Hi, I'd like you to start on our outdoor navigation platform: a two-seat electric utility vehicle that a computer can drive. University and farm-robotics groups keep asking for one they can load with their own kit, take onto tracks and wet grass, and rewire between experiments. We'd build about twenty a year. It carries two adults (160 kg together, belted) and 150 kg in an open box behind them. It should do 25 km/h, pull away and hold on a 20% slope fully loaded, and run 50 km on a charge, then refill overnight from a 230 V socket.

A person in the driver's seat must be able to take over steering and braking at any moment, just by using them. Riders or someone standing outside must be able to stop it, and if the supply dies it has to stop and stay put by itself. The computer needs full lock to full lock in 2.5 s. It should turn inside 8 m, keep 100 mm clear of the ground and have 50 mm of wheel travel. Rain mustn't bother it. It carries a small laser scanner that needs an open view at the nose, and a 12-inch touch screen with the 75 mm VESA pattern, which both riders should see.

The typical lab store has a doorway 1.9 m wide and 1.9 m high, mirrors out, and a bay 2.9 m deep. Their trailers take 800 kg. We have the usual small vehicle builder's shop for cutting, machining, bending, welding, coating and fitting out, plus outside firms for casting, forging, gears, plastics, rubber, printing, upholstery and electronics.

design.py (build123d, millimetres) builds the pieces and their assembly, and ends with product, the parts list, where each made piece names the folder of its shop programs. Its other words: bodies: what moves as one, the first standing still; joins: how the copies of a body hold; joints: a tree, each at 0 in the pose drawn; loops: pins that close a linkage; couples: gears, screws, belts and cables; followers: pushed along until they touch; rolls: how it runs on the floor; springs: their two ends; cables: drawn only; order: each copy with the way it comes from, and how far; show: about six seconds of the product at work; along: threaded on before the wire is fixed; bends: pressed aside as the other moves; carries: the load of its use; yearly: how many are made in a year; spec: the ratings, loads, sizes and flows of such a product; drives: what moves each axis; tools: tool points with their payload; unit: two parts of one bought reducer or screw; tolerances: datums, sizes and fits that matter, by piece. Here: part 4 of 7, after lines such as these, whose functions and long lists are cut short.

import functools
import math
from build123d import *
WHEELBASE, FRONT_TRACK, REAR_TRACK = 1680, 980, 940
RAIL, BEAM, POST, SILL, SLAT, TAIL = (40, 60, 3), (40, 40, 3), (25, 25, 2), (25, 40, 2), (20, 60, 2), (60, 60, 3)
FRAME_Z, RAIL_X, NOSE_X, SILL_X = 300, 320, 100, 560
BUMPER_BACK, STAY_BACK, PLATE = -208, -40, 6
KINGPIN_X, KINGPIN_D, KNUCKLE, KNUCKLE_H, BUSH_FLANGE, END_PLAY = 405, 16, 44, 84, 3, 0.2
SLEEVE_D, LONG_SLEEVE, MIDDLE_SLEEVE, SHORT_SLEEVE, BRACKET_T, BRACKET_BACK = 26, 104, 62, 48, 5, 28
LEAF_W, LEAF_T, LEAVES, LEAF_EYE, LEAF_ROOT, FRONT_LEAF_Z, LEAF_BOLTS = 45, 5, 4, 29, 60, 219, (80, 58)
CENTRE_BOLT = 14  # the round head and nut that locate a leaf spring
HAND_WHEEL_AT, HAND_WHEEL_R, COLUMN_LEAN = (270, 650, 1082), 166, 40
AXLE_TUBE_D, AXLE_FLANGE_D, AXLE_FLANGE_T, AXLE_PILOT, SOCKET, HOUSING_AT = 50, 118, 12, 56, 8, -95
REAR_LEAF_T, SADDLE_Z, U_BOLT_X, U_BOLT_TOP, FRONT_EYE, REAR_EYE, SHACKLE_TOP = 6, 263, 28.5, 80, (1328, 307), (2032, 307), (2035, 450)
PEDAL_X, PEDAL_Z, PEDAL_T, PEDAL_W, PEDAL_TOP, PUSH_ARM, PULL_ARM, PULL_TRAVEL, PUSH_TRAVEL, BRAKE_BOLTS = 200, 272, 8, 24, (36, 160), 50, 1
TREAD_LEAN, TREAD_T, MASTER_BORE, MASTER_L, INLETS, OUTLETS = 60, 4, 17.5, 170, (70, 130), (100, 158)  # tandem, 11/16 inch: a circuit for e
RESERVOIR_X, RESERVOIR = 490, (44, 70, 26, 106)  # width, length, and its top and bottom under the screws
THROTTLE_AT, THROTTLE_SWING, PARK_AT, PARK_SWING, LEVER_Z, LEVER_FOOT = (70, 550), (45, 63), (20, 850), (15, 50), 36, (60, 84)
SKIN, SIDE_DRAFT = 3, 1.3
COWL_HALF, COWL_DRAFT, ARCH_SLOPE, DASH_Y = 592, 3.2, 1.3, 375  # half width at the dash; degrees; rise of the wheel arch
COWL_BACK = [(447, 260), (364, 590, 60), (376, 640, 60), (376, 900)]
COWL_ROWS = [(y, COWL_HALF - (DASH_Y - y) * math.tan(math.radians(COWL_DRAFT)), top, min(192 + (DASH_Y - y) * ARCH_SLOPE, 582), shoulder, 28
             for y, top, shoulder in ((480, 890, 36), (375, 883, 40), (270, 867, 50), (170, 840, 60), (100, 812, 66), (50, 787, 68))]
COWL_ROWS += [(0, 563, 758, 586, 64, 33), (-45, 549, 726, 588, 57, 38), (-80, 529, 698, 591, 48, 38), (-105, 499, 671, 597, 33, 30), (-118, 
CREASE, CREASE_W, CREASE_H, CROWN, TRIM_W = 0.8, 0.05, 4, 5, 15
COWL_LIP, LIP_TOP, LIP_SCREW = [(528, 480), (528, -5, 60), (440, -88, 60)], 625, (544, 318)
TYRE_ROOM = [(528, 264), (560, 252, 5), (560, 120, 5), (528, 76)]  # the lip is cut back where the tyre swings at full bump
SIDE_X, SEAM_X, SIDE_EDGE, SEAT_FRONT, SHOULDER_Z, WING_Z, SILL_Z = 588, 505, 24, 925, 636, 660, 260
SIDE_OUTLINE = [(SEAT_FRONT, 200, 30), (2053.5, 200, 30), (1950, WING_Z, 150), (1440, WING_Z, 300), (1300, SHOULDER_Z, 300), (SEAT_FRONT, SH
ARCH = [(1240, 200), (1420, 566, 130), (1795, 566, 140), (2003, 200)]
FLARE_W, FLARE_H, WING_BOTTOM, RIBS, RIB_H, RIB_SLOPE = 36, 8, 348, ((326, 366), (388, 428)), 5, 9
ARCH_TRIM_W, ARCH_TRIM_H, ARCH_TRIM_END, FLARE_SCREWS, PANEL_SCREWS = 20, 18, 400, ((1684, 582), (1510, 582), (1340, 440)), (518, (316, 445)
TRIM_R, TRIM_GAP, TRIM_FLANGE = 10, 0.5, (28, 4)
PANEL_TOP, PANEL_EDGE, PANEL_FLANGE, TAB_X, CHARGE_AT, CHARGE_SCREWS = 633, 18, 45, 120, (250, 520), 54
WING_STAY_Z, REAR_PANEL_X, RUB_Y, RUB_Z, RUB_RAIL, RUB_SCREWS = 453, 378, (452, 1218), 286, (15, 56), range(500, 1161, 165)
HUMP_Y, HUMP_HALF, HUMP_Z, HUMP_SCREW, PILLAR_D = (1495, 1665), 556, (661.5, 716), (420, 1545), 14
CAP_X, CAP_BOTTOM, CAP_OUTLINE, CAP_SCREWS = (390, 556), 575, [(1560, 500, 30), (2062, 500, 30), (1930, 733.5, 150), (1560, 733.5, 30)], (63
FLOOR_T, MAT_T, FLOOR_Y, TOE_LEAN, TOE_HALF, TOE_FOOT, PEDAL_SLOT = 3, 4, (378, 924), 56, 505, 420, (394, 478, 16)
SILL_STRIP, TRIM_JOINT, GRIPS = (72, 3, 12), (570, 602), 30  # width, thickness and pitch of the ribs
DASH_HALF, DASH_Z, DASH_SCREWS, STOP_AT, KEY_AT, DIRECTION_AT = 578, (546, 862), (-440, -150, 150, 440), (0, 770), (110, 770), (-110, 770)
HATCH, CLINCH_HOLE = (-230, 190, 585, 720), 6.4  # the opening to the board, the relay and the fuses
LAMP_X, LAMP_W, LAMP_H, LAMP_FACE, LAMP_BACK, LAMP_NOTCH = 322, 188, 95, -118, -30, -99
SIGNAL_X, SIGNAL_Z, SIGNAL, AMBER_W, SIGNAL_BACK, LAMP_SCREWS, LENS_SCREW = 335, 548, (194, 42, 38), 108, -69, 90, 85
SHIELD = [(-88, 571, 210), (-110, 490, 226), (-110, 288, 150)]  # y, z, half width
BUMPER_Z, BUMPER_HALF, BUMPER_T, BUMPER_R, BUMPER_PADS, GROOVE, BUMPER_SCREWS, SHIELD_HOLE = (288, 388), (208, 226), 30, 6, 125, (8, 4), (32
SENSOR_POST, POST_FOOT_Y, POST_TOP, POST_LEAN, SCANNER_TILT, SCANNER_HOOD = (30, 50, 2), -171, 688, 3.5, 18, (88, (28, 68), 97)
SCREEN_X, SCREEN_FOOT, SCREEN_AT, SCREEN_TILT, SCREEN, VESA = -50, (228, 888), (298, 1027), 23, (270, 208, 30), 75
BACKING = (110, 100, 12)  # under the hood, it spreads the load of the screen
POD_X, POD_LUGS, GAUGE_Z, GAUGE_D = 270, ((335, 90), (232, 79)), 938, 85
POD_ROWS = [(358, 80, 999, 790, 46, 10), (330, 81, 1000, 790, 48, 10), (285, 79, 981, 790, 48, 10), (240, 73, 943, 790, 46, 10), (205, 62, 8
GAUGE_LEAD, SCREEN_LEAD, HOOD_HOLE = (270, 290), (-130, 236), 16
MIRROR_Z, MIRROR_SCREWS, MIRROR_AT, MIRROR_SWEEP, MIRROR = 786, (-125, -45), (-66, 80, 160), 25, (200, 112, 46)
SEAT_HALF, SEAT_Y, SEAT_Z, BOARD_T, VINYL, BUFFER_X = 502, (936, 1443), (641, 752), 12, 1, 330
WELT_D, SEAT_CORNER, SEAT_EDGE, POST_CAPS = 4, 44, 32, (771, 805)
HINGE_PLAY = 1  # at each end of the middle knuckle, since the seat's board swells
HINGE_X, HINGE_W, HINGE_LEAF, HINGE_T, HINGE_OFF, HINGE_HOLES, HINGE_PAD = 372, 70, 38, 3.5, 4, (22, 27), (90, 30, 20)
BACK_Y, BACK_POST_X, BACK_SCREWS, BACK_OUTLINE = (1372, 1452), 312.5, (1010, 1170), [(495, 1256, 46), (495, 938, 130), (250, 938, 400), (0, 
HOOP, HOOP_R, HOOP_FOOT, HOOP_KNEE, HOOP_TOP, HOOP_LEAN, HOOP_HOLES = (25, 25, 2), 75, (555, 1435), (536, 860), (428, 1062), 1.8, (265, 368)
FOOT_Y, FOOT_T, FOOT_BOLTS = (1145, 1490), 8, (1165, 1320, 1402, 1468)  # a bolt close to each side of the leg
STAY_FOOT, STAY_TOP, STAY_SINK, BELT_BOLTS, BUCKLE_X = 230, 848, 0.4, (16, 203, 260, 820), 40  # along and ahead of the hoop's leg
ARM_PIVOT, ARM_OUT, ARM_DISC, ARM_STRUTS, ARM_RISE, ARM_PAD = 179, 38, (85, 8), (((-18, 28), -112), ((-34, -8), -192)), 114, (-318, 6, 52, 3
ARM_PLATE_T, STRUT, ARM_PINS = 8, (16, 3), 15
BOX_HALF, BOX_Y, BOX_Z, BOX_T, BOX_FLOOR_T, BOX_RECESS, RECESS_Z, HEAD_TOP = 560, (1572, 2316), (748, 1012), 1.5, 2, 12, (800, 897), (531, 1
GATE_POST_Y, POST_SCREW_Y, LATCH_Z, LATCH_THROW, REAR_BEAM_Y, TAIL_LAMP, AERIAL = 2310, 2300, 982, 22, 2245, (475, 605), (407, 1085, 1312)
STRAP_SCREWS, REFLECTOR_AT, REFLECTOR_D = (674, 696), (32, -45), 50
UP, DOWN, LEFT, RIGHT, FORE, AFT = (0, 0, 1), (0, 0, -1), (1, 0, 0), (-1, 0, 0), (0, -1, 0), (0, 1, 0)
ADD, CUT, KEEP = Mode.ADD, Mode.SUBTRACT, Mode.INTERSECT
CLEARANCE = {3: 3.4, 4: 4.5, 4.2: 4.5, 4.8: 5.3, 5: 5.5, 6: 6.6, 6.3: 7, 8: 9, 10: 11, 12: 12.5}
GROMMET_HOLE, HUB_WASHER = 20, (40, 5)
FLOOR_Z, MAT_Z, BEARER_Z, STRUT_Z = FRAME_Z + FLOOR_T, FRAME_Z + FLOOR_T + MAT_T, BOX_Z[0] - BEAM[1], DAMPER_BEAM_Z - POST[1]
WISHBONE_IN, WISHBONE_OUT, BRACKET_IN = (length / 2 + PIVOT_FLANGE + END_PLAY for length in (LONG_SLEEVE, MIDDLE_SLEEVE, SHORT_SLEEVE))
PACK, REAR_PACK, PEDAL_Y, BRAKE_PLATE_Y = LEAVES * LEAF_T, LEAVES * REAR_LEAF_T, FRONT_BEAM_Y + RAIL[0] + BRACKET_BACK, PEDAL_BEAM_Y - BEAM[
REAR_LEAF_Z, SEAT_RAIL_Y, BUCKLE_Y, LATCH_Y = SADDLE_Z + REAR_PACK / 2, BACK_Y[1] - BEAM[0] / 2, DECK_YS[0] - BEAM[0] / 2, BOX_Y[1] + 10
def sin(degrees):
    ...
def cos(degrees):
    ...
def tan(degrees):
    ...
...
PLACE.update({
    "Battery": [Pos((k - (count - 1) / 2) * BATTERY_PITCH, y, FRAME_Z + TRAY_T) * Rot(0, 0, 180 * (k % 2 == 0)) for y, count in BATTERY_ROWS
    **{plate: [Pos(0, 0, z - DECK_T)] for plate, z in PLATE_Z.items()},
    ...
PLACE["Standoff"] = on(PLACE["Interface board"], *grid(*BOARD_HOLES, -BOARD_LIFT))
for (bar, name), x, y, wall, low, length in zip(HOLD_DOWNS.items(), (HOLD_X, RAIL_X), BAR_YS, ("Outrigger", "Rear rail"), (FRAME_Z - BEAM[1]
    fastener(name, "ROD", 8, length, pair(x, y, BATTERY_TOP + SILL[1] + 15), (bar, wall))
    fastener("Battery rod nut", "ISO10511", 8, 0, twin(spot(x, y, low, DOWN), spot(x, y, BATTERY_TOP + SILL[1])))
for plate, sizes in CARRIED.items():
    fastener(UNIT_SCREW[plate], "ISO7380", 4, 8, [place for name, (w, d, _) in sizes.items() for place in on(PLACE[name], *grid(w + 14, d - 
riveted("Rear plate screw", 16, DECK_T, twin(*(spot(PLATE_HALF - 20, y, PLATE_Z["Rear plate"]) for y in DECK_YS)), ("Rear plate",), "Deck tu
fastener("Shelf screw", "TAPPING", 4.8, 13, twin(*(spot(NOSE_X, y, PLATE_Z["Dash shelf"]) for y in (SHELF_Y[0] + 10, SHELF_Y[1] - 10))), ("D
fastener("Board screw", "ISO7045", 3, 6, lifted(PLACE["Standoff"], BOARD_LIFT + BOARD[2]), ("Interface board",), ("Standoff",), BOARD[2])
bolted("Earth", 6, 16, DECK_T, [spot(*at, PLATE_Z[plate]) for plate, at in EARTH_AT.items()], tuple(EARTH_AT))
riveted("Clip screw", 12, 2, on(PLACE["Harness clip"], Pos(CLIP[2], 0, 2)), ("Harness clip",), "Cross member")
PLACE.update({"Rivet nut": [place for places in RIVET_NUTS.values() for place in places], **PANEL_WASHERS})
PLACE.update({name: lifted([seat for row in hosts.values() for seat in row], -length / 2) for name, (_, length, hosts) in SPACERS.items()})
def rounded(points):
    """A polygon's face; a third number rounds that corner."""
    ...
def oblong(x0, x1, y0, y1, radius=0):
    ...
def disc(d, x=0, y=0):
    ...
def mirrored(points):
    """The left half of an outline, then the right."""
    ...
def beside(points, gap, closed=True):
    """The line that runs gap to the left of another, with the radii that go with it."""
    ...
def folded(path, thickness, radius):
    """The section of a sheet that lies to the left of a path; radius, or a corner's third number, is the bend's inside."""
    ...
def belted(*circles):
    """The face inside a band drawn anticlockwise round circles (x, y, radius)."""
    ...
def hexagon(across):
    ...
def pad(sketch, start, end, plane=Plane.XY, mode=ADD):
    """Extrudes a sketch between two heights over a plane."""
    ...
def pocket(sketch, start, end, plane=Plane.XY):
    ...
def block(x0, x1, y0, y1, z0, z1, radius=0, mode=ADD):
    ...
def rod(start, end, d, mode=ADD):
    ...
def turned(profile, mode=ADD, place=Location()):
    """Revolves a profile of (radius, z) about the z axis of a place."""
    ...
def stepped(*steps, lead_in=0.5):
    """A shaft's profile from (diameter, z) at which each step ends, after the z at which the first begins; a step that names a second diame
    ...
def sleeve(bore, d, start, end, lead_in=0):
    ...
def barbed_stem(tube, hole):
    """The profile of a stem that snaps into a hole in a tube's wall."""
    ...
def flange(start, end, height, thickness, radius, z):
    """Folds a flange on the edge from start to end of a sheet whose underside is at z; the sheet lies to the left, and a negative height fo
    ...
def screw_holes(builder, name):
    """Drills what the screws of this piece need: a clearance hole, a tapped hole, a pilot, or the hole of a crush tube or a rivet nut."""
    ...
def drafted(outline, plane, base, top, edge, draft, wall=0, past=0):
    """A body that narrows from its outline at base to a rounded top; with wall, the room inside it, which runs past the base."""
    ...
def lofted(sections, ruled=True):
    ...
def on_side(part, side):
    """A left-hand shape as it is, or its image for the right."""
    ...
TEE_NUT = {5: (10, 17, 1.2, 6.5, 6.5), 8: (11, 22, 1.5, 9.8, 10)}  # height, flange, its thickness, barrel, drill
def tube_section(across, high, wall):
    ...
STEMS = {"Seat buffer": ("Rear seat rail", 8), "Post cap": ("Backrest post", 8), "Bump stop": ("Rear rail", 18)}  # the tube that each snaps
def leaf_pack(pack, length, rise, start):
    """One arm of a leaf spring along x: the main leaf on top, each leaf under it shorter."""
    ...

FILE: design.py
def make_rear_leaf():
    """The clamped middle and the front arm, which leads the axle."""
    length, rise = WHEELBASE - LEAF_ROOT - FRONT_EYE[0], FRONT_EYE[1] - REAR_LEAF_Z
    plane = Plane((0, -LEAF_ROOT, 0), FORE, RIGHT)
    with BuildPart() as leaf:
        pad(leaf_pack(REAR_PACK, length, rise, 3 - 2 * LEAF_ROOT), -LEAF_W / 2, LEAF_W / 2, plane)
        pad(disc(LEAF_EYE, length, rise), -LEAF_W / 2, LEAF_W / 2, plane)
        pad(disc(20, length, rise), END_PLAY - BRACKET_IN, BRACKET_IN - END_PLAY, plane)
        pocket(disc(12.1, length, rise), -30, 30, plane)
        pocket(disc(REAR_PACK + 0.1, LEAF_ROOT), -30, 30, Plane.YZ)
        pad(disc(CENTRE_BOLT), -REAR_PACK / 2 - 4, REAR_PACK / 2 + 7)
    return leaf.part


def make_u_bolt():
    r = AXLE_TUBE_D / 2 + 5
    with BuildPart() as bolt:
        with BuildLine(Plane.YZ) as path:
            Line((r, U_BOLT_TOP), (r, 0))
            ThreePointArc((r, 0), (0, -r), (-r, 0))
            Line((-r, 0), (-r, U_BOLT_TOP))
        sweep(Pos(0, r, U_BOLT_TOP) * disc(10), path.wire())
    return bolt.part


def make_spring_plate():
    with BuildPart() as plate:
        pad(oblong(-42, 42, -45, 45, 8), 0, 8)
        Hole(CENTRE_BOLT / 2 + 0.2)
        with GridLocations(2 * U_BOLT_X, AXLE_TUBE_D + 10, 2, 2):
            Hole(CLEARANCE[10] / 2)
    return plate.part


def make_shackle_plate():
    length = math.dist(REAR_EYE, SHACKLE_TOP)
    with BuildPart() as plate:
        pad(belted((0, 0, 16), (0, length, 16)), -BRACKET_T / 2, BRACKET_T / 2, Plane.XZ)
        for z in (0, length):
            pocket(disc(12.2, 0, z), -BRACKET_T, BRACKET_T, Plane.XZ)
    return plate.part


# ---------------------------------------------------------------- pedals

def make_brake_pedal():
    half = PEDAL_W / 2
    with BuildPart() as pedal:
        pad(belted((0, 0, half), (*PEDAL_TOP, half - 2)), -PEDAL_T / 2, PEDAL_T / 2, Plane.YZ)
        pad(belted((*polar(12, -TREAD_LEAN, *PEDAL_TOP), 10), (*polar(-12, -TREAD_LEAN, *PEDAL_TOP), 10)), -PEDAL_T / 2, PEDAL_T / 2, Plane.YZ)
        pad(oblong(-half, half, -PULL_ARM - 14, 0, 6), -PEDAL_T / 2, PEDAL_T / 2, Plane.YZ)
        pad(disc(42), -PEDAL_T / 2, PEDAL_T / 2, Plane.YZ)
        pocket(disc(SLEEVE_D + 0.2), -PEDAL_T, PEDAL_T, Plane.YZ)
        pocket(disc(8, 0, -PUSH_ARM), -PEDAL_T, PEDAL_T, Plane.YZ)
        screw_holes(pedal, "Brake pedal")
    return pedal.part


def make_pedal_plate():
    with BuildPart() as plate:
        pad(folded([(-PEDAL_T / 2, -12), (-PEDAL_T / 2, 16), (60, 16)], TREAD_T, TREAD_T), -26, 26, Plane.XZ)
        screw_holes(plate, "Pedal plate")
    return plate.part


def make_pedal_rubber():
    with BuildPart() as rubber:
        block(0, 60, -26, 26, 16 + TREAD_T, 16 + TREAD_T + MAT_T, 5)
    return rubber.part


def rod_fork(tip, root, half):
    """A fork that straddles the pedal."""
    block(-10, 10, -half, half, tip, root)
    block(-PEDAL_T / 2 - 0.5, PEDAL_T / 2 + 0.5, -half, half, tip, root - 6, mode=CUT)


def cylinder_flange():
    pad(belted((-BRAKE_BOLTS / 2, 0, 10), (0, -2, 20), (BRAKE_BOLTS / 2, 0, 10), (0, 2, 20)), 0, 11)


def make_master_cylinder():
    with BuildPart() as cylinder:  # without its second piston
        cylinder_flange()
        pad(disc(30), -PLATE - 6, MASTER_L)
        for inlet, outlet in zip(INLETS, OUTLETS):
            rod((0, -12, inlet), (0, -28, inlet), 14)
            rod((-12, 0, outlet), (-20, 0, outlet), 14)
        pocket(disc(10.06), -20, 20)
        pocket(disc(MASTER_BORE), 20, 40 + PUSH_TRAVEL)
        screw_holes(cylinder, "Master cylinder")
    return cylinder.part


def make_reservoir():
    """Under the seat, higher than every wheel cylinder; a chamber for each circuit."""
    width, length, top, bottom = RESERVOIR
    with BuildPart() as reservoir:
        block(-width / 2, width / 2, -12, top + 20, 0, 3, 4)
        pad(oblong(-width / 2, width / 2, 1, length, 8), -top, -bottom, Plane.XZ)
        rod((0, top, length - 22), (0, top - 14, length - 22), 36)
        for x in (10, -10):
            rod((x, bottom, length / 2), (x, bottom + 12, length / 2), 8)
        screw_holes(reservoir, "Reservoir")
    return reservoir.part


def make_push_rod():
    pin = PEDAL_Y - BRAKE_PLATE_Y
    with BuildPart() as push:
        turned(stepped(pin + 28, (24, -80), (10, 20), (MASTER_BORE - 0.05, 40)))
        rod_fork(pin - 10, pin + 29, 12)
        pocket(oblong(-9, 9, pin - 12, pin + 4), -12, 12, Plane.YZ)
    return push.part


def make_brake_actuator():
    with BuildPart() as actuator:
        cylinder_flange()
        pad(disc(38), 0, 220)
        pad(disc(46, 48), 110, 220)
        pad(belted((0, 0, 22), (48, 0, 25)), 220, 256)
        pocket(disc(18.06), 0, 40)
        pocket(disc(26.2), 40, 60 + PULL_TRAVEL)
        screw_holes(actuator, "Brake actuator")
    return actuator.part


def make_actuator_rod():
    """Its long fork leaves the pedal free for the foot."""
    pin = PEDAL_Y - PEDAL_W / 2 - 4 - BRAKE_PLATE_Y
    with BuildPart() as pull:
        turned(stepped(pin + 85, (18, 40), (26, 60)))
        rod_fork(pin - 9, pin + 87, 9)
        pocket(disc(8, 0, pin), -12, 12, Plane.YZ)
    return pull.part


def lever_blade(angle, length, half=6):
    return Rot(0, 0, 180 - angle) * oblong(0, length, -half, half)


def make_lever_base(name, swing):
    """The housing of the throttle or the parking lever; the ends of its window are the stops."""
    with BuildPart() as base:
        block(-LEVER_FOOT[0] / 2 - 9, LEVER_FOOT[0] / 2 + 9, -LEVER_FOOT[1] / 2 - 9, LEVER_FOOT[1] / 2 + 9, -LEVER_Z, 5 - LEVER_Z, 6)
        pad(rounded([(-32, 4 - LEVER_Z), (32, 4 - LEVER_Z), (32, 32, 31), (-32, 32, 31)]), -22, 22, Plane.YZ)
        pocket(disc(28.1), -15.1, 15.1, Plane.YZ)
        for angle in swing:
            pocket(lever_blade(angle, 60), -15.1, 15.1, Plane.YZ)
        pocket(rounded([(0, 0), *(polar(60, 180 - angle) for angle in swing)]), -15.1, 15.1, Plane.YZ)
        screw_holes(base, name)
    return base.part


def make_throttle_pedal():
    with BuildPart() as pedal:
        pad(disc(28), -15, 15, Plane.YZ)
        pad(lever_blade(THROTTLE_SWING[1], 60), -15, 15, Plane.YZ)
        pad(Rot(0, 0, 180 - THROTTLE_SWING[1]) * oblong(48, 180, -8, 4, 3), -32, 32, Plane.YZ)
    return pedal.part


def make_parking_lever():
    with BuildPart() as lever:
        pad(disc(28), -15, 15, Plane.YZ)
        pad(lever_blade(PARK_SWING[0], 110), -15, 15, Plane.YZ)
        rod(*((0, *polar(r, 180 - PARK_SWING[0])) for r in (105, 215)), 28)
    return lever.part


# ---------------------------------------------------------------- body

def cowl_section(y, half, top, bottom, shoulder, lip):
    """Runs of points round the cowl at y: hood, crease, shoulder, flank, lip and underside."""
    flat, fade = half - shoulder, min(1, (top - bottom - 16) / 200)
    hood = lambda share: Vector(share * flat, y, top - fade * hood_drop(share))
    arc = lambda x, z, r, start: [Vector(x + r * cos(start - 22.5 * k), y, z + r * sin(start - 22.5 * k)) for k in range(5)]
    upper, lower = arc(flat, hood(1).Z - shoulder, shoulder, 90), arc(half - lip, bottom + lip, lip, 0)
    left = [[hood(CREASE + CREASE_W * k / 4) for k in range(5)], [hood(CREASE + CREASE_W + (1 - CREASE - CREASE_W) * k / 2) for k in range(3)], upper, [upper[-1], lower[0]], lower]
    right = [[Vector(-p.X, p.Y, p.Z) for p in run[::-1]] for run in left[::-1]]
    return [[hood(CREASE * k / 4) for k in range(-4, 5)], *left, [lower[-1], right[0][0]], *right]


@functools.cache
def cowl_body(wall=0):
    """The cowl as a solid, or the solid that lies wall inside it."""
    sections, wires = [cowl_section(*row) for row in eased(COWL_ROWS, 34)], []
    for i, runs in enumerate(sections):
        before, after, moved = sections[max(i - 1, 0)], sections[min(i + 1, len(sections) - 1)], []
        for j, run in enumerate(runs):
            moved.append([])
            for k, p in enumerate(run[:-1]):
                back, ahead = p - (run[k - 1] if k else runs[j - 1][-2]), run[k + 1] - p
                q = p + (back / back.length ** 2 + ahead / ahead.length ** 2).cross(after[j][k] - before[j][k]).normalized() * wall
                moved[-1].append(Vector(q.X, p.Y + wall, q.Z) if i in (0, len(sections) - 1) else q)
        runs = [[*run, following[0]] for run, following in zip(moved, [*moved[1:], moved[0]])]
        wires.append(Wire([Edge.make_spline(run, parameters=list(range(len(run)))) if len(run) > 2 else Edge.make_line(*run) for run in runs]))
    return Solid.make_loft(wires)


def ahead_of_dash(gap=0):
    """The side view of what is kept of the cowl, with its rear edge moved forward by gap."""
    return rounded([(-200, SILL_Z), *((y - gap, z, *radius) for y, z, *radius in COWL_BACK), (-200, COWL_BACK[-1][1])])


def lamp_notch(side, back):
    return oblong(side * LAMP_X - LAMP_W / 2 - 8, side * LAMP_X + LAMP_W / 2 + 8, -200, back, 10)


def cowl_leads():
    return [on_hood(*GAUGE_LEAD), on_hood(*SCREEN_LEAD)]


def make_cowl():
    with BuildPart() as cowl:
        add(cowl_body())
        add(cowl_body(SKIN), mode=CUT)
        pad(ahead_of_dash(), -700, 700, Plane.YZ, KEEP)
        pocket(rounded(mirrored([COWL_LIP[0], *TYRE_ROOM, *COWL_LIP[1:]])), SILL_Z - 10, LIP_TOP)
        for side in (1, -1):
            pocket(lamp_notch(side, LAMP_NOTCH), 560, 720)
            pocket(lamp_notch(side, -60), 560, LIP_TOP)
        for lead in cowl_leads():
            pocket(disc(HOOD_HOLE), -10, 5, Plane(lead))
        screw_holes(cowl, "Cowl")
    return cowl.part


def make_cowl_trim():
    """Edge trim, clipped round the cowl's rear edge."""
    with BuildPart() as trim:
        add(cowl_body(-2.5))
        add(cowl_body(SKIN + 2), mode=CUT)
        pad((ahead_of_dash(-2) - ahead_of_dash(TRIM_W)).face(), -700, 700, Plane.YZ, KEEP)
        joint = ((ahead_of_dash(-4) - ahead_of_dash(TRIM_W + 2)) & oblong(300, 450, *TRIM_JOINT)).face()  # where two lengths overlap
        for side in (1, -1):
            pad(joint, side * (COWL_HALF + 0.5), side * (COWL_HALF + 4.5), Plane.YZ)
        with BuildPart(mode=CUT):
            add(cowl_body(-0.15))
            add(cowl_body(SKIN + 0.15), mode=CUT)
            pad(ahead_of_dash(-0.15), -700, 700, Plane.YZ, KEEP)
    return trim.part


def rib_profile(low, high):
    """Height over the panel and z, from below."""
    rise = [(-1, -RIB_SLOPE / RIB_H), (RIB_H - 1, RIB_SLOPE - RIB_SLOPE / RIB_H), (RIB_H, RIB_SLOPE + 2)]
    return [*((out, low + z) for out, z in rise), *((out, high - z) for out, z in rise[::-1])]


def side_body(wall=0, past=0):
    """The left side panel as a solid with its ribs and flare, or the room inside it."""
    front = lambda x, out: SEAT_FRONT + (x - SEAM_X) * tan(SIDE_DRAFT) - out
    plan = lambda out: rounded([(SEAM_X - past, front(SEAM_X - past, out)), (SIDE_X + out, front(SIDE_X + out, out), SIDE_EDGE + out), (SIDE_X + out, ARCH[1][0]), (SEAM_X - past, ARCH[1][0])])
    flare = beside([(FLARE_W + 12, -1), (FLARE_W + 2, FLARE_H - 1.5), (FLARE_W - 2.5, FLARE_H), (0, FLARE_H)], wall, False)[:3]
    with BuildPart() as body:
        add(drafted(SIDE_OUTLINE, Plane.YZ, SEAM_X, SIDE_X, SIDE_EDGE, SIDE_DRAFT, wall, past))
        for rib in RIBS:
            add(lofted([Pos(0, 0, z) * plan(out) for out, z in beside(rib_profile(*rib), wall, False)]))
        add(lofted([Plane.YZ.offset(SIDE_X + out) * rounded(beside([(y, max(z, SILL_Z), *r) for y, z, *r in arch_from(SILL_Z - 50)], width)) for width, out in flare]))
    return body.part


def arch_from(z):
    """The rear wheel arch down to a height."""
    foot = lambda low, high: (low[0] + (high[0] - low[0]) * (z - low[1]) / (high[1] - low[1]), z)
    return [foot(ARCH[0], ARCH[1]), ARCH[1], ARCH[2], foot(ARCH[3], ARCH[2])]


def side_scrap():
    """What the router takes off the side panel, in its side view."""
    return rounded([(SEAT_FRONT - 30, 150), (SEAT_FRONT - 30, FRAME_Z + 1), (SEAT_FRONT + 48, FRAME_Z + 1, 11), (SEAT_FRONT + 48, SILL_Z), *arch_from(SILL_Z)[:3], arch_from(WING_BOTTOM)[3], (2100, WING_BOTTOM), (2100, 150)])


def hoop_notches():
    """Where the hoop's leg and its stay pass through the shoulder."""
    return [oblong(y - 20, y + 20, SHOULDER_Z - 22, WING_Z + 20, 11) for y in (HOOP_FOOT[1] - 1, HOOP_FOOT[1] - STAY_FOOT + 5)]


def make_side_panel(side):
    with BuildPart() as left:
        add(side_body())
        add(side_body(SKIN, 1), mode=CUT)
        pocket(side_scrap(), SEAM_X - 5, SIDE_X + 20, Plane.YZ)
        for notch in hoop_notches():
            pocket(notch, SEAM_X - 5, HOOP_FOOT[0] + 14, Plane.YZ)
    with BuildPart() as panel:
        add(on_side(left.part, side))
        screw_holes(panel, SIDE_PANELS[side < 0])
    return panel.part


TRIM_BACK, TRIM_FACE = SIDE_X + FLARE_H - SKIN - TRIM_FLANGE[1], SIDE_X + FLARE_H + ARCH_TRIM_H


def arch_band(outer, inner, end=ARCH_TRIM_END):
    """The band between two lines that run beside the arch, at distances counted outward from it."""
    return rounded([*beside(arch_from(end), outer, False), *beside(arch_from(end), inner, False)[::-1]])


def make_arch_trim(side):
    """Its flange lies behind the flare, and its lip stands out through the arch."""
    with BuildPart() as left:
        pad(arch_band(-TRIM_GAP, -ARCH_TRIM_W), TRIM_BACK, TRIM_FACE, Plane.YZ)
        crown = Plane.YZ.offset(TRIM_FACE) * rounded(beside(arch_from(ARCH_TRIM_END), -TRIM_GAP, False))
        fillet([edge for edge in left.faces().sort_by(Axis.X)[-1].edges() if crown.outer_wire().distance_to(edge.position_at(0.5)) < 0.01], TRIM_R)
        pad(arch_band(TRIM_FLANGE[0], -ARCH_TRIM_W), TRIM_BACK, TRIM_BACK + TRIM_FLANGE[1], Plane.YZ)
    with BuildPart() as trim:
        add(on_side(left.part, side))
        screw_holes(trim, ("Left arch trim", "Right arch trim")[side < 0])
    return trim.part


def front_panel_path(past=0):
    """Its outside in the side view, from the top flange's edge to the floor."""
    ribs = [(SEAT_FRONT - out, z) for low, high in RIBS[::-1] for out, z in ((0, high), (RIB_H, high - RIB_SLOPE), (RIB_H, low + RIB_SLOPE), (0, low))]
    return [(SEAT_FRONT + PANEL_FLANGE + past, PANEL_TOP), (SEAT_FRONT, PANEL_TOP, PANEL_EDGE - SKIN), *ribs, (SEAT_FRONT, FRAME_Z + 1 - past)]

def make_front_panel():
    with BuildPart() as panel:
        pad(folded(front_panel_path(), SKIN, 2), 0.5 - SEAM_X, SEAM_X - 0.5, Plane.YZ)
        pocket(disc(47), -10, 5, Plane(PLACE["Charging socket"][0]))
        pocket(disc(22.3), -10, 5, Plane(PLACE["Stop button"][1]))
        screw_holes(panel, "Front panel")
    return panel.part


def make_rear_panel():
    with BuildPart() as panel:
        pad(oblong(REAR_PANEL_X - SEAM_X, -1, -110, WING_DROP, 3), -SKIN / 2, SKIN / 2)
        screw_holes(panel, "Rear panel")
    return panel.part


def make_edge_strip():
    with BuildPart() as strip:
        block(REAR_PANEL_X - SEAM_X, 52, -9, 3.5, -SKIN / 2 - 2, SKIN / 2 + 2)
        block(REAR_PANEL_X - SEAM_X, 52, -9, 1, -SKIN / 2, SKIN / 2, mode=CUT)
    return strip.part


def make_rub_rail():
    out, half = RUB_RAIL[0], RUB_RAIL[1] / 2
    with BuildPart() as rail:
        pad(rounded([(0, -half), (out, -half, 8), (out, half, 8), (0, half)]), -RUB_Y[0], -RUB_Y[1], Plane.XZ)
        pad(rounded([(0, RUB_Y[0]), (4, RUB_Y[0]), (out, RUB_Y[0] + 30), (out, RUB_Y[1]), (0, RUB_Y[1])]), -half, half, mode=KEEP)
        for y in RUB_SCREWS:
            rod((6, y, 0), (out, y, 0), 11, CUT)
        screw_holes(rail, "Rub rail")
    return rail.part


def hump_body(wall=0, past=0):
    outline = [(-HUMP_HALF, HUMP_Y[0], 50), (HUMP_HALF, HUMP_Y[0], 50), (HUMP_HALF, HUMP_Y[1], 50), (-HUMP_HALF, HUMP_Y[1], 50)]
    return drafted(outline, Plane.XY, *HUMP_Z, 40, 4, wall, past)


def make_hump():
    """The white cover behind the seat."""
    with BuildPart() as hump:
        add(hump_body())
        add(hump_body(SKIN, 1), mode=CUT)
        screw_holes(hump, "Hump")
    return hump.part


def cap_body(wall=0, past=0):
    return drafted(CAP_OUTLINE, Plane.YZ, *CAP_X, SIDE_EDGE, SIDE_DRAFT, wall, past)


def make_wing_cap(side):
    with BuildPart() as left:
        add(cap_body())
        add(cap_body(SKIN, 1), mode=CUT)
        pad(oblong(HUMP_Y[1] + 2, 2100, CAP_BOTTOM, 800), *CAP_X, Plane.YZ, KEEP)
        pocket(rounded(SIDE_OUTLINE), *CAP_X, Plane.YZ)
    with BuildPart() as cap:
        add(on_side(left.part, side))
        screw_holes(cap, CAPS[side < 0])
    return cap.part


def pedal_slot():
    return oblong(PEDAL_X - PEDAL_SLOT[2] / 2, PEDAL_X + PEDAL_SLOT[2] / 2, *PEDAL_SLOT[:2], 4)


def make_grommet(sheet, hole=GROMMET_HOLE, bore=14):
    r, half = hole / 2, sheet / 2
    with BuildPart() as grommet:
        turned([(bore / 2, -half - 2, min(bore, 1)), (r + 1, -half - 2, 1.5), (r + 1, -half), (r, -half), (r, half), (r + 1.4, half), (r + 1.4, half + 2, 1.5), (bore / 2, half + 2, min(bore, 1))])
    return grommet.part


def make_floor():
    half = SIDE_X - 2 * FLOOR_T
    with BuildPart() as floor:
        pad(oblong(-half, half, *FLOOR_Y), FRAME_Z, FLOOR_Z)
        flange((half, RUB_Y[0]), (half, FLOOR_Y[1]), -34, FLOOR_T, FLOOR_T, FRAME_Z)
        flange((-half, FLOOR_Y[1]), (-half, RUB_Y[0]), -34, FLOOR_T, FLOOR_T, FRAME_Z)
        for opening in (pedal_slot(), *(disc(GROMMET_HOLE, *lead) for lead in LEVER_LEADS)):
            pocket(opening, FRAME_Z, FLOOR_Z)
        screw_holes(floor, "Floor")
    return floor.part


def make_floor_mat():
    with BuildPart() as mat:
        pad(oblong(6 - SIDE_X, SIDE_X - 6, TOE_FOOT + 1, FLOOR_Y[1], 6), FLOOR_Z, MAT_Z)
        pocket(pedal_slot(), FLOOR_Z, MAT_Z)
        half, long = (size / 2 + 10 for size in LEVER_FOOT)
        for (x, y), (_, lead) in zip((THROTTLE_AT, PARK_AT), LEVER_LEADS):
            block(x - half, x + half, min(y - long, lead - 14), max(y + long, lead + 14), FLOOR_Z, MAT_Z, 6, CUT)
    return mat.part


def make_sill_strip():
    (width, thickness, pitch), span = SILL_STRIP, (RUB_Y[0], FLOOR_Y[1] - 6)
    with BuildPart() as strip:
        block(-width / 2, width / 2, *span, 0, thickness)
        for x in range(pitch - width // 2, width // 2, pitch):
            block(x - 2, x + 2, *span, thickness / 2, thickness, mode=CUT)
    return strip.part


def make_toe_board():
    top = (TOE_TOP_Y + 2 / tan(TOE_LEAN), STRUT_Z - 2)
    with BuildPart() as board:
        pad(folded([(TOE_TOP_Y - 36, top[1]), top, (FLOOR_Y[0] + 8, FLOOR_Z), (TOE_FOOT, FLOOR_Z)], 2, 2), -TOE_HALF, TOE_HALF, Plane.YZ)
        pocket(pedal_slot(), FLOOR_Z, FLOOR_Z + 2)
        pocket(oblong(-52, 48, -40, 80, 10), -60, 10, Plane(spot(HAND_WHEEL_AT[0], *top, (0, sin(TOE_LEAN), cos(TOE_LEAN)), RIGHT)))  # for the steering shaft
        screw_holes(board, "Toe board")
    return board.part


def make_dash():
    column_z = HAND_WHEEL_AT[2] - (HAND_WHEEL_AT[1] - DASH_Y - 1.5) / tan(COLUMN_LEAN)
    with BuildPart() as dash:
        pad(rounded(mirrored([(DASH_HALF, DASH_Z[0], 10), (DASH_HALF, DASH_Z[1], 34)])), -DASH_Y, -DASH_Y - 3, Plane.XZ)
        pocket(belted((HAND_WHEEL_AT[0], column_z - 16, 23), (HAND_WHEEL_AT[0], column_z + 50, 23)), -DASH_Y, -DASH_Y - 3, Plane.XZ)  # the column and its lead
        for x, z in (STOP_AT, KEY_AT, DIRECTION_AT):
            pocket(disc(22.3, x, z), -DASH_Y, -DASH_Y - 3, Plane.XZ)  # IEC 60947-5-1, 22 mm
        pocket(oblong(*HATCH, 10), -DASH_Y, -DASH_Y - 3, Plane.XZ)
        for seat in HATCH_SEATS:
            pocket(disc(CLINCH_HOLE), -3, 0, Plane(seat))
        screw_holes(dash, "Dash")
    return dash.part


def make_dash_hatch():
    with BuildPart() as hatch:
        pad(oblong(HATCH[0] - 20, HATCH[1] + 20, HATCH[2] - 12, HATCH[3] + 12, 12), -DASH_Y - 3, -DASH_Y - 5, Plane.XZ)
        screw_holes(hatch, "Dash hatch")
    return hatch.part


def make_panel_switch(head):
    """A 22 mm control: a mushroom, a key or a knob."""
    with BuildPart() as switch:
        turned(stepped(-44, (20, -20), (22, 0), (30, 10)))
        if head == "mushroom":
            turned([(0, 10), (10, 10), (10, 18), (20, 18), (20, 32, 9), (0, 32)])
        else:
            block(-(1.5 if head == "key" else 4), 1.5 if head == "key" else 4, -12, 12, 10, 34 if head == "key" else 24)
    return switch.part


def make_switch_nut():
    with BuildPart() as nut:
        pad(hexagon(27), 0, 6)
        Hole(11)
    return nut.part


def make_front_shield():
    (top_y, top_z, top), (crease_y, crease_z, crease), (low_y, low_z, low) = SHIELD
    with BuildPart() as shield:
        pad(folded([(low_y, low_z), (crease_y, crease_z), (top_y, top_z), (16, top_z)], 2, 2), -crease, crease, Plane.YZ)
        pad(rounded(mirrored([(low, low_z), (crease, crease_z - 6), (crease, crease_z + 6), (top, top_z - 8), (top, top_z + 5)])), -200, 200, Plane.XZ, KEEP)
        for side in (1, -1):
            pocket(oblong(side * NOSE_X - 22, side * NOSE_X + 22, low_z - 10, FRAME_Z + BEAM[1] + 2, 3), 100, 120, Plane.XZ)
        pocket(disc(GROMMET_HOLE), -10, 10, Plane(PLACE["Shield grommet"][0]))
        screw_holes(shield, "Front shield")
    return shield.part


def bumper_outline(inset=0):
    half = (BUMPER_Z[1] - BUMPER_Z[0]) / 2
    return beside(mirrored([(BUMPER_HALF[0], -half, 10), (BUMPER_HALF[1], half, 10)]), inset)


def bumper_grooves():
    """The middle lines of the grooves that part its face into six pads."""
    frame = [p[:2] for p in bumper_outline(17)]
    across = (frame[0][0] + frame[1][0]) / 2
    return [*zip(frame, [*frame[1:], frame[0]]), ((-across, 0), (across, 0)), *(((x, frame[0][1]), (x, frame[1][1])) for x in (BUMPER_PADS, -BUMPER_PADS))]


def make_bumper():
    with BuildPart() as bumper:
        pad(rounded(bumper_outline()), 0, BUMPER_T, Plane.XZ)
        fillet(bumper.faces().sort_by(Axis.Y)[0].edges(), BUMPER_R)
        for start, end in bumper_grooves():
            pocket(belted((*start, GROOVE[0] / 2), (*end, GROOVE[0] / 2)), BUMPER_T - GROOVE[1], BUMPER_T, Plane.XZ)
        screw_holes(bumper, "Bumper")
    return bumper.part


def make_post_foot():
    with BuildPart() as foot:
        pad(oblong(-NOSE_X - 16, NOSE_X + 16, -29, 33, 5), -PLATE, 0)
        Hole(6)  # drain
        screw_holes(foot, "Post foot")
    return foot.part


def make_sensor_post():
    with BuildPart() as post:
        pad(tube_section(*SENSOR_POST), -20, POST_L + 20)
        split(bisect_by=Plane(Rot(POST_LEAN, 0, 0)))
        split(bisect_by=Plane(PLACE["Sensor post"][0].inverse() * TILT), keep=Keep.BOTTOM)
    return post.part


def make_tilt_plate():
    with BuildPart() as plate:
        pad(oblong(-52, 52, -34, 74, 4), 0, 3)
        screw_holes(plate, "Tilt plate")
    return plate.part


def make_scanner():
    """A laser scanner with its head forward, on a fixed bracket."""
    width, (front, back), top = SCANNER_HOOD
    with BuildPart() as scanner:
        block(2 - width / 2, width / 2 - 2, front + 3, back - 2, 3, top - 3, 3)
        block(-30, 30, -30, front + 4, 3, 22, 3)
        block(-24, 24, -22, front + 4, 22, 40, 6)
        turned([(0, 0), (29, 0), (29, 22), (26, 24), (24, 62, 12), (0, 62)], place=spot(0, front + 3, top - 33, FORE))
        rod((0, back - 16, top - 3), (0, back - 16, top + 18), 16)  # its plug
        screw_holes(scanner, "Scanner")
    return scanner.part


def make_scanner_hood():
    width, (front, back), top = SCANNER_HOOD
    with BuildPart() as hood:
        pad(folded([(width / 2, 3), (width / 2, top + 2), (-width / 2, top + 2), (-width / 2, 3)], 2, 3), -front, -back, Plane.XZ)
        pocket(disc(18, 0, back - 16), top - 1, top + 3)
        screw_holes(hood, "Scanner hood")
    return hood.part


def make_headlamp():
    half, high = LAMP_W / 2, LAMP_H / 2
    with BuildPart() as lamp:
        block(-half - 7, half + 7, -high, high, -18, 0, 6)
        block(-half + 2, half - 2, -high, high, LAMP_FACE - LAMP_BACK, -18, 6)
        block(-half + 7, half - 7, -high + 7, high - 7, -44, 0, 8, CUT)
        screw_holes(lamp, "Headlamp")
    return lamp.part


def make_reflector():
    half, high = LAMP_W / 2 - 7, LAMP_H / 2 - 7
    with BuildPart() as reflector:
        block(-half, half, -high, high, -44, -4, 8)
        add(lofted([Pos(0, 0, z) * oblong(-half * f, half * f, -high * g, high * g, 6) for z, f, g in ((-40, 0.25, 0.45), (-26, 0.7, 0.8), (-4, 0.98, 0.96))]), mode=CUT)
        turned([(0, -41), (8, -41), (8, -14, 7), (0, -14)])  # the bulb
    return reflector.part


def make_headlamp_glass():
    half, high = LAMP_W / 2 - 7, LAMP_H / 2 - 7
    with BuildPart() as glass:
        block(-half, half, -high, high, -4, 5, 8)
        fillet(glass.faces().sort_by(Axis.Z)[-1].edges(), 4)
    return glass.part


def make_signal_lamp():
    with BuildPart() as base:
        block(-SIGNAL[0] / 2, SIGNAL[0] / 2, -SIGNAL[1] / 2, SIGNAL[1] / 2, 0, 16, 6)
        for x in (LENS_SCREW, -LENS_SCREW):
            pad(disc(9, x), 16, SIGNAL[2] - 3)
        screw_holes(base, "Signal lamp")
    return base.part


def make_signal_lens(amber):
    half, seam = SIGNAL[0] / 2 - 1, SIGNAL[0] / 2 - AMBER_W
    with BuildPart() as lens:
        block(-half, half, 1 - SIGNAL[1] / 2, SIGNAL[1] / 2 - 1, 16, SIGNAL[2], 6)
        fillet(lens.faces().sort_by(Axis.Z)[-1].edges(), 4)
        block(3 - half, half - 3, 4 - SIGNAL[1] / 2, SIGNAL[1] / 2 - 4, 16, SIGNAL[2] - 3, 4, CUT)
        for x in (LENS_SCREW, -LENS_SCREW):
            pocket(disc(CLEARANCE[4], x), 16, SIGNAL[2])
        block(seam, half if amber else -half, -30, 30, 0, 50, mode=KEEP)
    return lens.part


def make_tail_lamp():
    with BuildPart() as lamp:
        turned([(0, 0), (36, 0, 12), (36, 22), (0, 22)])
        screw_holes(lamp, "Tail lamp")
    return lamp.part


def make_rear_reflector():
    with BuildPart() as reflector:
        turned([(0, 0), (REFLECTOR_D / 2, 0), (REFLECTOR_D / 2, 9, 3), (0, 9)])
    return reflector.part


def make_tail_lens():
    with BuildPart() as lens:
        turned([(0, 22), (35, 22), (35, 36, 8), (0, 36)])
    return lens.part


MIRROR_HEAD = Pos(*MIRROR_AT) * Rot(0, MIRROR_SWEEP - COWL_DRAFT, 0) * spot(0, 0, 0, RIGHT, UP)


def make_mirror(side):
    """Its foot, ball joint and head; z of the head points away from the glass."""
    half, high, deep = (size / 2 for size in MIRROR)
    ball = (sum(MIRROR_SCREWS) / 2 + 6, 0, 56)
    with BuildPart() as left:
        pad(oblong(MIRROR_SCREWS[0] - 14, MIRROR_SCREWS[1] + 14, -21, 21, 5), 0.1, 5)
        add(lofted([Pos(ball[0] - 6, 0, 5) * oblong(-26, 26, -20, 20, 8), Pos(*ball) * oblong(-15, 15, -14, 14, 8)]))
        with Locations(ball):
            Sphere(17)
        rod(ball, (MIRROR_HEAD * Pos(-half + 22, 0, 0)).position + Vector(0, -high + 14, 0), 18)
        add(lofted([MIRROR_HEAD * Pos(x, 0, z) * oblong(inset - half + x, half - inset - x, inset - high, high - inset, 24 - inset / 2) for z, inset, x in ((-deep, 0, 0), (0, 0, 0), (deep - 8, 6, 0), (deep, 22, -8))]))
        for way in (1, -1):  # two creases fan out over its back
            pocket(oblong(-half - 20, half + 20, 0, way * 90), 0, 25, Plane(MIRROR_HEAD * Pos(0, way * 18, deep) * Rot(0, 0, -9 * way) * Rot(-14 * way, 0, 0)))
        pocket(oblong(6 - half, half - 6, 6 - high, high - 6, 18), -deep, 6 - deep, Plane(MIRROR_HEAD))
    with BuildPart() as mirror_:
        add(left.part if side > 0 else left.part.mirror(Plane.XZ))
        screw_holes(mirror_, ("Left mirror", "Right mirror")[side < 0])
    return mirror_.part


def make_mirror_glass(side):
    half, high, deep = (size / 2 for size in MIRROR)
    with BuildPart() as glass:
        pane = MIRROR_HEAD * Solid.extrude(Pos(0, 0, 3 - deep) * oblong(7 - half, half - 7, 7 - high, high - 7, 17), (0, 0, 3))
        add(pane if side > 0 else pane.mirror(Plane.XZ))
    return glass.part


def pod_body(wall=0):
    rows = eased(POD_ROWS, 12)
    return lofted([Plane.XZ.offset(-y + wall * ((k == 0) - (k == len(rows) - 1))) * rounded(mirrored([(half - wall, bottom - wall), (half - wall, top - 1.6 * wall, r - wall)])).moved(Pos(POD_X, 0, 0))
                   for k, (y, half, top, bottom, r, _) in enumerate(rows)], False)


def make_instrument_pod():
    with BuildPart() as pod:
        add(pod_body())
        for seat in POD_SEATS:
            inward = math.copysign(16, POD_X - seat.position.X)
            pad(belted((0, 0, 7), (inward, 0, 9)), -8, 5, Plane(seat))
        add(pod_body(SKIN), mode=CUT)
        add(cowl_body(-0.15), mode=CUT)
        pocket(disc(GAUGE_D + 0.6), -6, 2, Plane(PLACE["Gauge"][0]))
        screw_holes(pod, "Instrument pod")
    return pod.part


def make_gauge():
    """Speed and state of charge."""
    with BuildPart() as gauge:
        turned([(0, -40), (34, -40), (GAUGE_D / 2, -12), (GAUGE_D / 2, 0), (46, 0), (46, 5, 2), (40, 5), (40, 2), (0, 2)])
    return gauge.part


def make_screen_foot():
    y, top = SCREEN_FOOT
    with BuildPart() as foot:
        block(SCREEN_X - 25, SCREEN_X + 25, y - 22, y + 22, top - 60, top, 4)
        chamfer(foot.faces().sort_by(Axis.Z)[-1].edges(), 3)
        add(cowl_body(-0.15), mode=CUT)
        pocket(disc(9, SCREEN_X, y), top - 18, top)  # takes a heat-set insert M8, for the arm's ball
        screw_holes(foot, "Screen foot")
    return foot.part


def make_screen_backing():
    width, length, depth = BACKING
    with BuildPart() as backing:
        block(-width / 2, width / 2, -length / 2, length / 2, -depth, 0, 12)
        add(PLACE["Screen backing"][0].inverse() * cowl_body(SKIN + 0.15), mode=KEEP)
        screw_holes(backing, "Screen backing")
    return backing.part


def make_screen_insert():
    with BuildPart() as insert:
        turned(sleeve(8, 9, -12, 0))
    return insert.part

def make_screen_arm():
    """Two balls in a clamp with a wing screw; the upper one carries a VESA 75 plate."""
    y, top = SCREEN_FOOT
    back = -SCREEN[2] / 2
    low, high = Vector(SCREEN_X, y, top + 24), (SCREEN_FACE * Pos(0, 14, back - 30)).position
    with BuildPart() as arm:
        turned(stepped(-14, (8, 0), (26, 6), (14, 20)), place=Pos(SCREEN_X, y, top))
        pad(belted((low.Y, low.Z, 17), (high.Y, high.Z, 17)), SCREEN_X - 21, SCREEN_X + 21, Plane.YZ)
        rod((low + high) / 2 - Vector(34, 0, 0), (low + high) / 2, 14)
        pad(belted((low.Y, low.Z + 22, 8), (high.Y, high.Z - 22, 8)), SCREEN_X - 44, SCREEN_X - 32, Plane.YZ)
        pad(disc(20, 0, 14), back - 26, back - 4, Plane(SCREEN_FACE))
        pad(oblong(-46, 46, -46, 46, 8), back - 4, back, Plane(SCREEN_FACE))
        screw_holes(arm, "Screen arm")
    return arm.part


def make_screen():
    half, high, deep = (size / 2 for size in SCREEN)
    with BuildPart() as screen:
        block(-half, half, -high, high, -1, deep, 4)
        block(26 - half, half - 26, -high * 0.48, high - 8, -deep, -1, 6)
        block(12.5 - half, half - 12.5, 12.5 - high, high - 12.5, deep - 2, deep, mode=CUT)
        block(-half + 20, half - 20, high - 10, high + 12, -6, deep - 4, 3)  # the row of sockets
        screw_holes(screen, "Screen")
    return screen.part


def make_screen_glass():
    half, high, deep = (size / 2 for size in SCREEN)
    with BuildPart() as glass:
        block(14 - half, half - 14, 14 - high, high - 14, deep - 2, deep - 0.5)
    return glass.part


def make_charging_socket():
    half = CHARGE_SCREWS / 2 + 8
    with BuildPart() as socket:
        block(-half, half, -half, half, 0, 4, 6)
        turned(stepped(-36, (46, 4), (50, 14)))
        screw_holes(socket, "Charging socket")
    return socket.part


def make_horn():
    with BuildPart() as horn:
        pad(belted((0, 0, 10), (0, 70, 10)), 0, 3)
        turned([(0, 3), (42, 3, 8), (42, 26, 3), (20, 30), (0, 30)], place=Pos(0, 70, 0))
        screw_holes(horn, "Horn")
    return horn.part


# ---------------------------------------------------------------- seat and hoop

def cushion(back, inset=0, past=0):
    """The seat's or the backrest's outside, or the body that lies inset within it."""
    half = (SEAT_Y[1] - SEAT_Y[0]) / 2
    outline, height, edge = (mirrored(BACK_OUTLINE)[::-1], BACK_Y[1] - BACK_Y[0], 40) if back else (mirrored([(SEAT_HALF, -half, SEAT_CORNER), (SEAT_HALF, half, SEAT_CORNER)]), SEAT_Z[1] - SEAT_Z[0], SEAT_EDGE)
    return drafted(outline, Plane.XY, 0, height, edge, 2, inset, past)


def make_board(back):
    with BuildPart() as board:
        top = cushion(back, VINYL) & Pos(0, 0, BOARD_T) * oblong(-1500, 1500, -1500, 1500)
        pad(top.face().moved(Pos(0, 0, -BOARD_T)), 0, BOARD_T)
        name, d = ("Backrest", 8) if back else ("Seat", 5)
        for nut in PLACE[f"{name} tee nut"]:
            pocket(disc(TEE_NUT[d][4]), -BOARD_T, 0, Plane(PLACE[f"{name} board"][0].inverse() * nut))
    return board.part


def make_foam(back):
    with BuildPart() as foam:
        add(cushion(back, VINYL))
        split(bisect_by=Plane.XY.offset(BOARD_T))
    return foam.part


def make_cover(back):
    with BuildPart() as cover:
        add(cushion(back))
        add(cushion(back, VINYL), mode=CUT)
    return cover.part


def make_hinge_leaf(moving):
    """Half a butt hinge that turns about x; its back lies HINGE_OFF under the pin."""
    half, knuckle = HINGE_W / 2, 12.5
    with BuildPart() as leaf:
        block(-half, half, HINGE_OFF + 0.6, HINGE_LEAF, -HINGE_OFF, HINGE_T - HINGE_OFF)
        for x0, x1 in [(HINGE_PLAY - knuckle, knuckle - HINGE_PLAY)] if moving else [(-half, -knuckle), (knuckle, half)]:
            rod((x0, 0, 0), (x1, 0, 0), 2 * HINGE_OFF)
            block(x0, x1, 0, HINGE_LEAF / 2, -HINGE_OFF, HINGE_T - HINGE_OFF)
        rod((-half, 0, 0), (half, 0, 0), 5.1, CUT)
        with Locations(*LEAF_HOLES):
            CounterSinkHole(2.65, 5.62, HINGE_T, 90)
    return leaf.part


def make_push_in(name, d, height, edge):
    """A buffer or a cap."""
    with BuildPart() as part:
        turned([*barbed_stem(*STEMS[name]), (d / 2, 0), (d / 2 - 1, height, edge), (0, height)])
    return part.part


def make_seat_welt():
    """The piped seam over a corner of the cushion."""
    out, top = SEAT_CORNER + WELT_D / 2, SEAT_Z[1] - SEAT_Z[0] + WELT_D / 2
    with BuildPart() as welt:
        with BuildLine(Plane.XZ) as path:
            FilletPolyline((out, 0), (out - top * tan(2), top), (6, top), radius=SEAT_EDGE + WELT_D / 2)
        sweep(Pos(out, 0, 0) * Rot(0, -2, 0) * disc(WELT_D), path.wire())
    return welt.part


def hoop_path():
    return mirrored([(HOOP_FOOT[0], 0), HOOP_KNEE, HOOP_TOP])


def make_hoop():
    with BuildPart() as hoop:
        with BuildLine(Plane.XZ) as path:
            FilletPolyline(*hoop_path(), radius=HOOP_R)
        sweep(Pos(HOOP_FOOT[0], 0, 0) * Rot(0, -LEG_LEAN, 0) * tube_section(*HOOP), path.wire())
        for x in (*HOOP_HOLES, *(-x for x in HOOP_HOLES)):
            rod((x, -20, HOOP_TOP[1]), (x, 20, HOOP_TOP[1]), 6.5, CUT)  # for a roof
        screw_holes(hoop, "Hoop")
    return hoop.part


def make_hoop_stay():
    with BuildPart() as stay:
        pad(tube_section(*HOOP), -20, STAY_TOP + 40)
        split(bisect_by=Plane(Rot(STAY_LEAN - HOOP_LEAN, 0, 0)).offset(-STAY_SINK))
        split(bisect_by=Plane(STAY.inverse() * LEG * spot(0, -HOOP[1] / 2, 0, FORE)))
        split(bisect_by=Plane.XY.offset(stay.part.bounding_box().max.Z - 10), keep=Keep.BOTTOM)
    return stay.part


def make_hoop_foot():
    with BuildPart() as foot:
        block(-BEAM[0] / 2, BEAM[0] / 2, *FOOT_Y, 0, FOOT_T, 5)
        screw_holes(foot, "Hoop foot")
    return foot.part


ARM_BOSS = ARM_OUT - (HOOP[0] + ARM_DISC[1]) / 2


def make_arm_boss():
    with BuildPart() as boss:
        pad(disc(44), 0, ARM_BOSS)
        Hole(5)  # M10, for the knob
        for x in (ARM_PINS, -ARM_PINS):
            pocket(disc(8, x), 0, ARM_BOSS)
    return boss.part


def make_arm_disc():
    with BuildPart() as plate:
        pad(disc(ARM_DISC[0]), -ARM_DISC[1] / 2, ARM_DISC[1] / 2, Plane.YZ)
        for d, z in ((CLEARANCE[10], 0), (8.2, ARM_PINS), (8.2, -ARM_PINS)):
            pocket(disc(d, 0, z), -ARM_DISC[1], ARM_DISC[1], Plane.YZ)
    return plate.part


def arm_strut_ends(k):
    """Where the strut leaves the disc and meets the plate along its own axis, and how far the plate leans from square."""
    (y, z), end = ARM_STRUTS[k]
    length, along = math.hypot(end - y, ARM_RISE - z), Vector(end - y, ARM_RISE - z).normalized()
    middle, off = -Vector(y, z).dot(along), abs(Vector(y, z).cross(along).Z)
    return middle + math.sqrt((ARM_DISC[0] / 2) ** 2 - max(off - STRUT[0] / 2, 0) ** 2), length, slope(y - end, ARM_RISE - z)


def make_arm_strut(k):
    start, end, lean = arm_strut_ends(k)
    with BuildPart() as strut:
        turned(sleeve(STRUT[0] - 2 * STRUT[1], STRUT[0], start, end + 20))
        split(bisect_by=Plane(Pos(0, 0, end) * Rot(0, -lean, 0)), keep=Keep.BOTTOM)
    return strut.part


def make_arm_plate():
    with BuildPart() as plate:
        block(-15, 15, ARM_PAD[0] + 20, ARM_PAD[1] - 20, ARM_RISE, ARM_RISE + ARM_PLATE_T, 6)
    return plate.part


def arm_pad_body():
    front, back, width, height = ARM_PAD
    return drafted([(-width / 2, front, 22), (width / 2, front, 22), (width / 2, back, 16), (-width / 2, back, 16)], Plane.XY, ARM_RISE + ARM_PLATE_T, ARM_RISE + ARM_PLATE_T + height, 12, 3)


def make_arm_pad():
    with BuildPart() as cushion_:
        add(arm_pad_body())
    return cushion_.part


def make_arm_knob():
    with BuildPart() as knob:
        turned(stepped(-26, (10, 0), (20, 26)))
        pad(rounded(mirrored([(9, 22), (22, 44, 5)])), -5, 5, Plane.XZ)
    return knob.part


def make_seat_belt():
    """Lap anchor, reel, shoulder guide and stowed webbing, on the inner side of the hoop's leg."""
    face, (lap, low, high, top) = -HOOP[0] / 2, BELT_BOLTS
    with BuildPart() as belt:
        pad(belted((0, lap, 13), (0, lap + 46, 13)), face - 16, face, Plane.YZ)
        block(face - 33, face, -32, 32, low - 22, high + 30, 6)
        pad(belted((0, top, 17), (0, top - 36, 27)), face - 40, face, Plane.YZ)
        pad(folded([(face - 8, high), (face - 8, top - 50)], 2, 2), -23, 23, Plane.XZ)
        pad(folded([(face - 8, lap + 44), (face - 8, lap + 90, 30), (face - 32, low - 26, 30), (face - 32, high + 34, 30), (face - 22, high + 90, 30),
                    (face - 22, top - 180, 60), (face - 44, top - 120, 30), (face - 20, top - 40)], 2, 2), -23, 23, Plane.XZ)
        block(face - 52, face - 32, -26, 26, top - 130, top - 108, 4)  # the tongue
        screw_holes(belt, "Seat belt")
    return belt.part


def make_buckle():
    """Its stalk comes forward from the deck tube, and up behind the cushion."""
    ahead = SEAT_Y[1] + 18 - BUCKLE_Y
    with BuildPart() as buckle:
        pad(folded([(0, -14), (0, 30), (ahead, 85), (ahead, 170)], 4, 10), -14, 14, Plane.YZ)
        block(-21, 21, ahead - 14, ahead + 10, 140, 205, 7)
        screw_holes(buckle, "Buckle")
    return buckle.part


# ---------------------------------------------------------------- box

def make_box_floor():
    half, front, z, end = BOX_HALF - BOX_T - 2 * BOX_FLOOR_T, BOX_Y[0] + BOX_T + 2 * BOX_FLOOR_T, BOX_Z[0], POST_SCREW_Y - 12
    with BuildPart() as floor:
        block(-half, half, front, BOX_Y[1] - 1, z, z + BOX_FLOOR_T)
        for edge in (((half, front + 2), (half, end)), ((-half, end), (-half, front + 2)), ((2 - half, front), (half - 2, front))):
            flange(*edge, 40, BOX_FLOOR_T, BOX_FLOOR_T, z)
        screw_holes(floor, "Box floor")
    return floor.part


def box_wall(depth, bottom):
    """The outside of a wall, as (out, z): a band that is set in by depth, and a lip at the top."""
    low, high, run = *RECESS_Z, abs(depth)
    return folded([(0, bottom), (0, low - run / 2), (-depth, low + run / 2), (-depth, high - run / 2), (0, high + run / 2), (0, BOX_Z[1] - BOX_T), (14, BOX_Z[1] - BOX_T)], BOX_T, BOX_T)


def make_box_side(side):
    with BuildPart() as wall:
        pad(box_wall(BOX_RECESS, BOX_Z[0]), -side * (BOX_Y[0] + BOX_T), -side * (BOX_Y[1] - 2), Plane((side * BOX_HALF, 0, 0), (side, 0, 0), (0, -side, 0)))
        screw_holes(wall, BOX_SIDES[side < 0])
    return wall.part


def make_tailgate():
    with BuildPart() as gate:
        pad(box_wall(-BOX_RECESS, BOX_Z[0] + 2 + HINGE_OFF + 1), 3 - BOX_HALF, BOX_HALF - 3, Plane((0, BOX_Y[1], 0), AFT, LEFT))
        screw_holes(gate, "Tailgate")
    return gate.part


def make_headboard():
    half, top = HEAD_TOP
    with BuildPart() as board:
        pad(rounded(mirrored([(BOX_HALF, BOX_Z[0]), (BOX_HALF, BOX_Z[1]), (half, top - 2 * BOX_T)])), -BOX_Y[0], -BOX_Y[0] - BOX_T, Plane.XZ)
        pad(folded([(BOX_Y[0] + 20, top), (BOX_Y[0], top), (BOX_Y[0], top - 10)], BOX_T, BOX_T), 2 - half, half - 2, Plane.YZ)
        screw_holes(board, "Headboard")
    return board.part


def make_corner_cleat():
    with BuildPart() as cleat:
        pad(folded([(-42, 0), (0, 0), (0, 42)], BOX_FLOOR_T, BOX_FLOOR_T), -35, 35)
        screw_holes(cleat, "Corner cleat")
    return cleat.part


def make_latch():
    """A barrel bolt's body; the ends of its slot stop the knob."""
    with BuildPart() as latch:
        block(-32, 32, -23, 23, 0, 2, 4)
        pad(rounded([(-8, 1), (8, 1), (8, 18, 7), (-8, 18, 7)]), -32, 32, Plane.YZ)
        rod((-32, 0, 10), (32, 0, 10), 10.1, CUT)
        block(-LATCH_THROW + 7, 13, -3.1, 3.1, 10, 20, mode=CUT)
        screw_holes(latch, "Latch")
    return latch.part


def make_latch_bolt():
    with BuildPart() as bolt:
        rod((-8, 0, 10), (40 + LATCH_THROW - 8, 0, 10), 10)
        turned(stepped(10, (6, 22), (12, 30), lead_in=1), place=Pos(10, 0, 0))
    return bolt.part
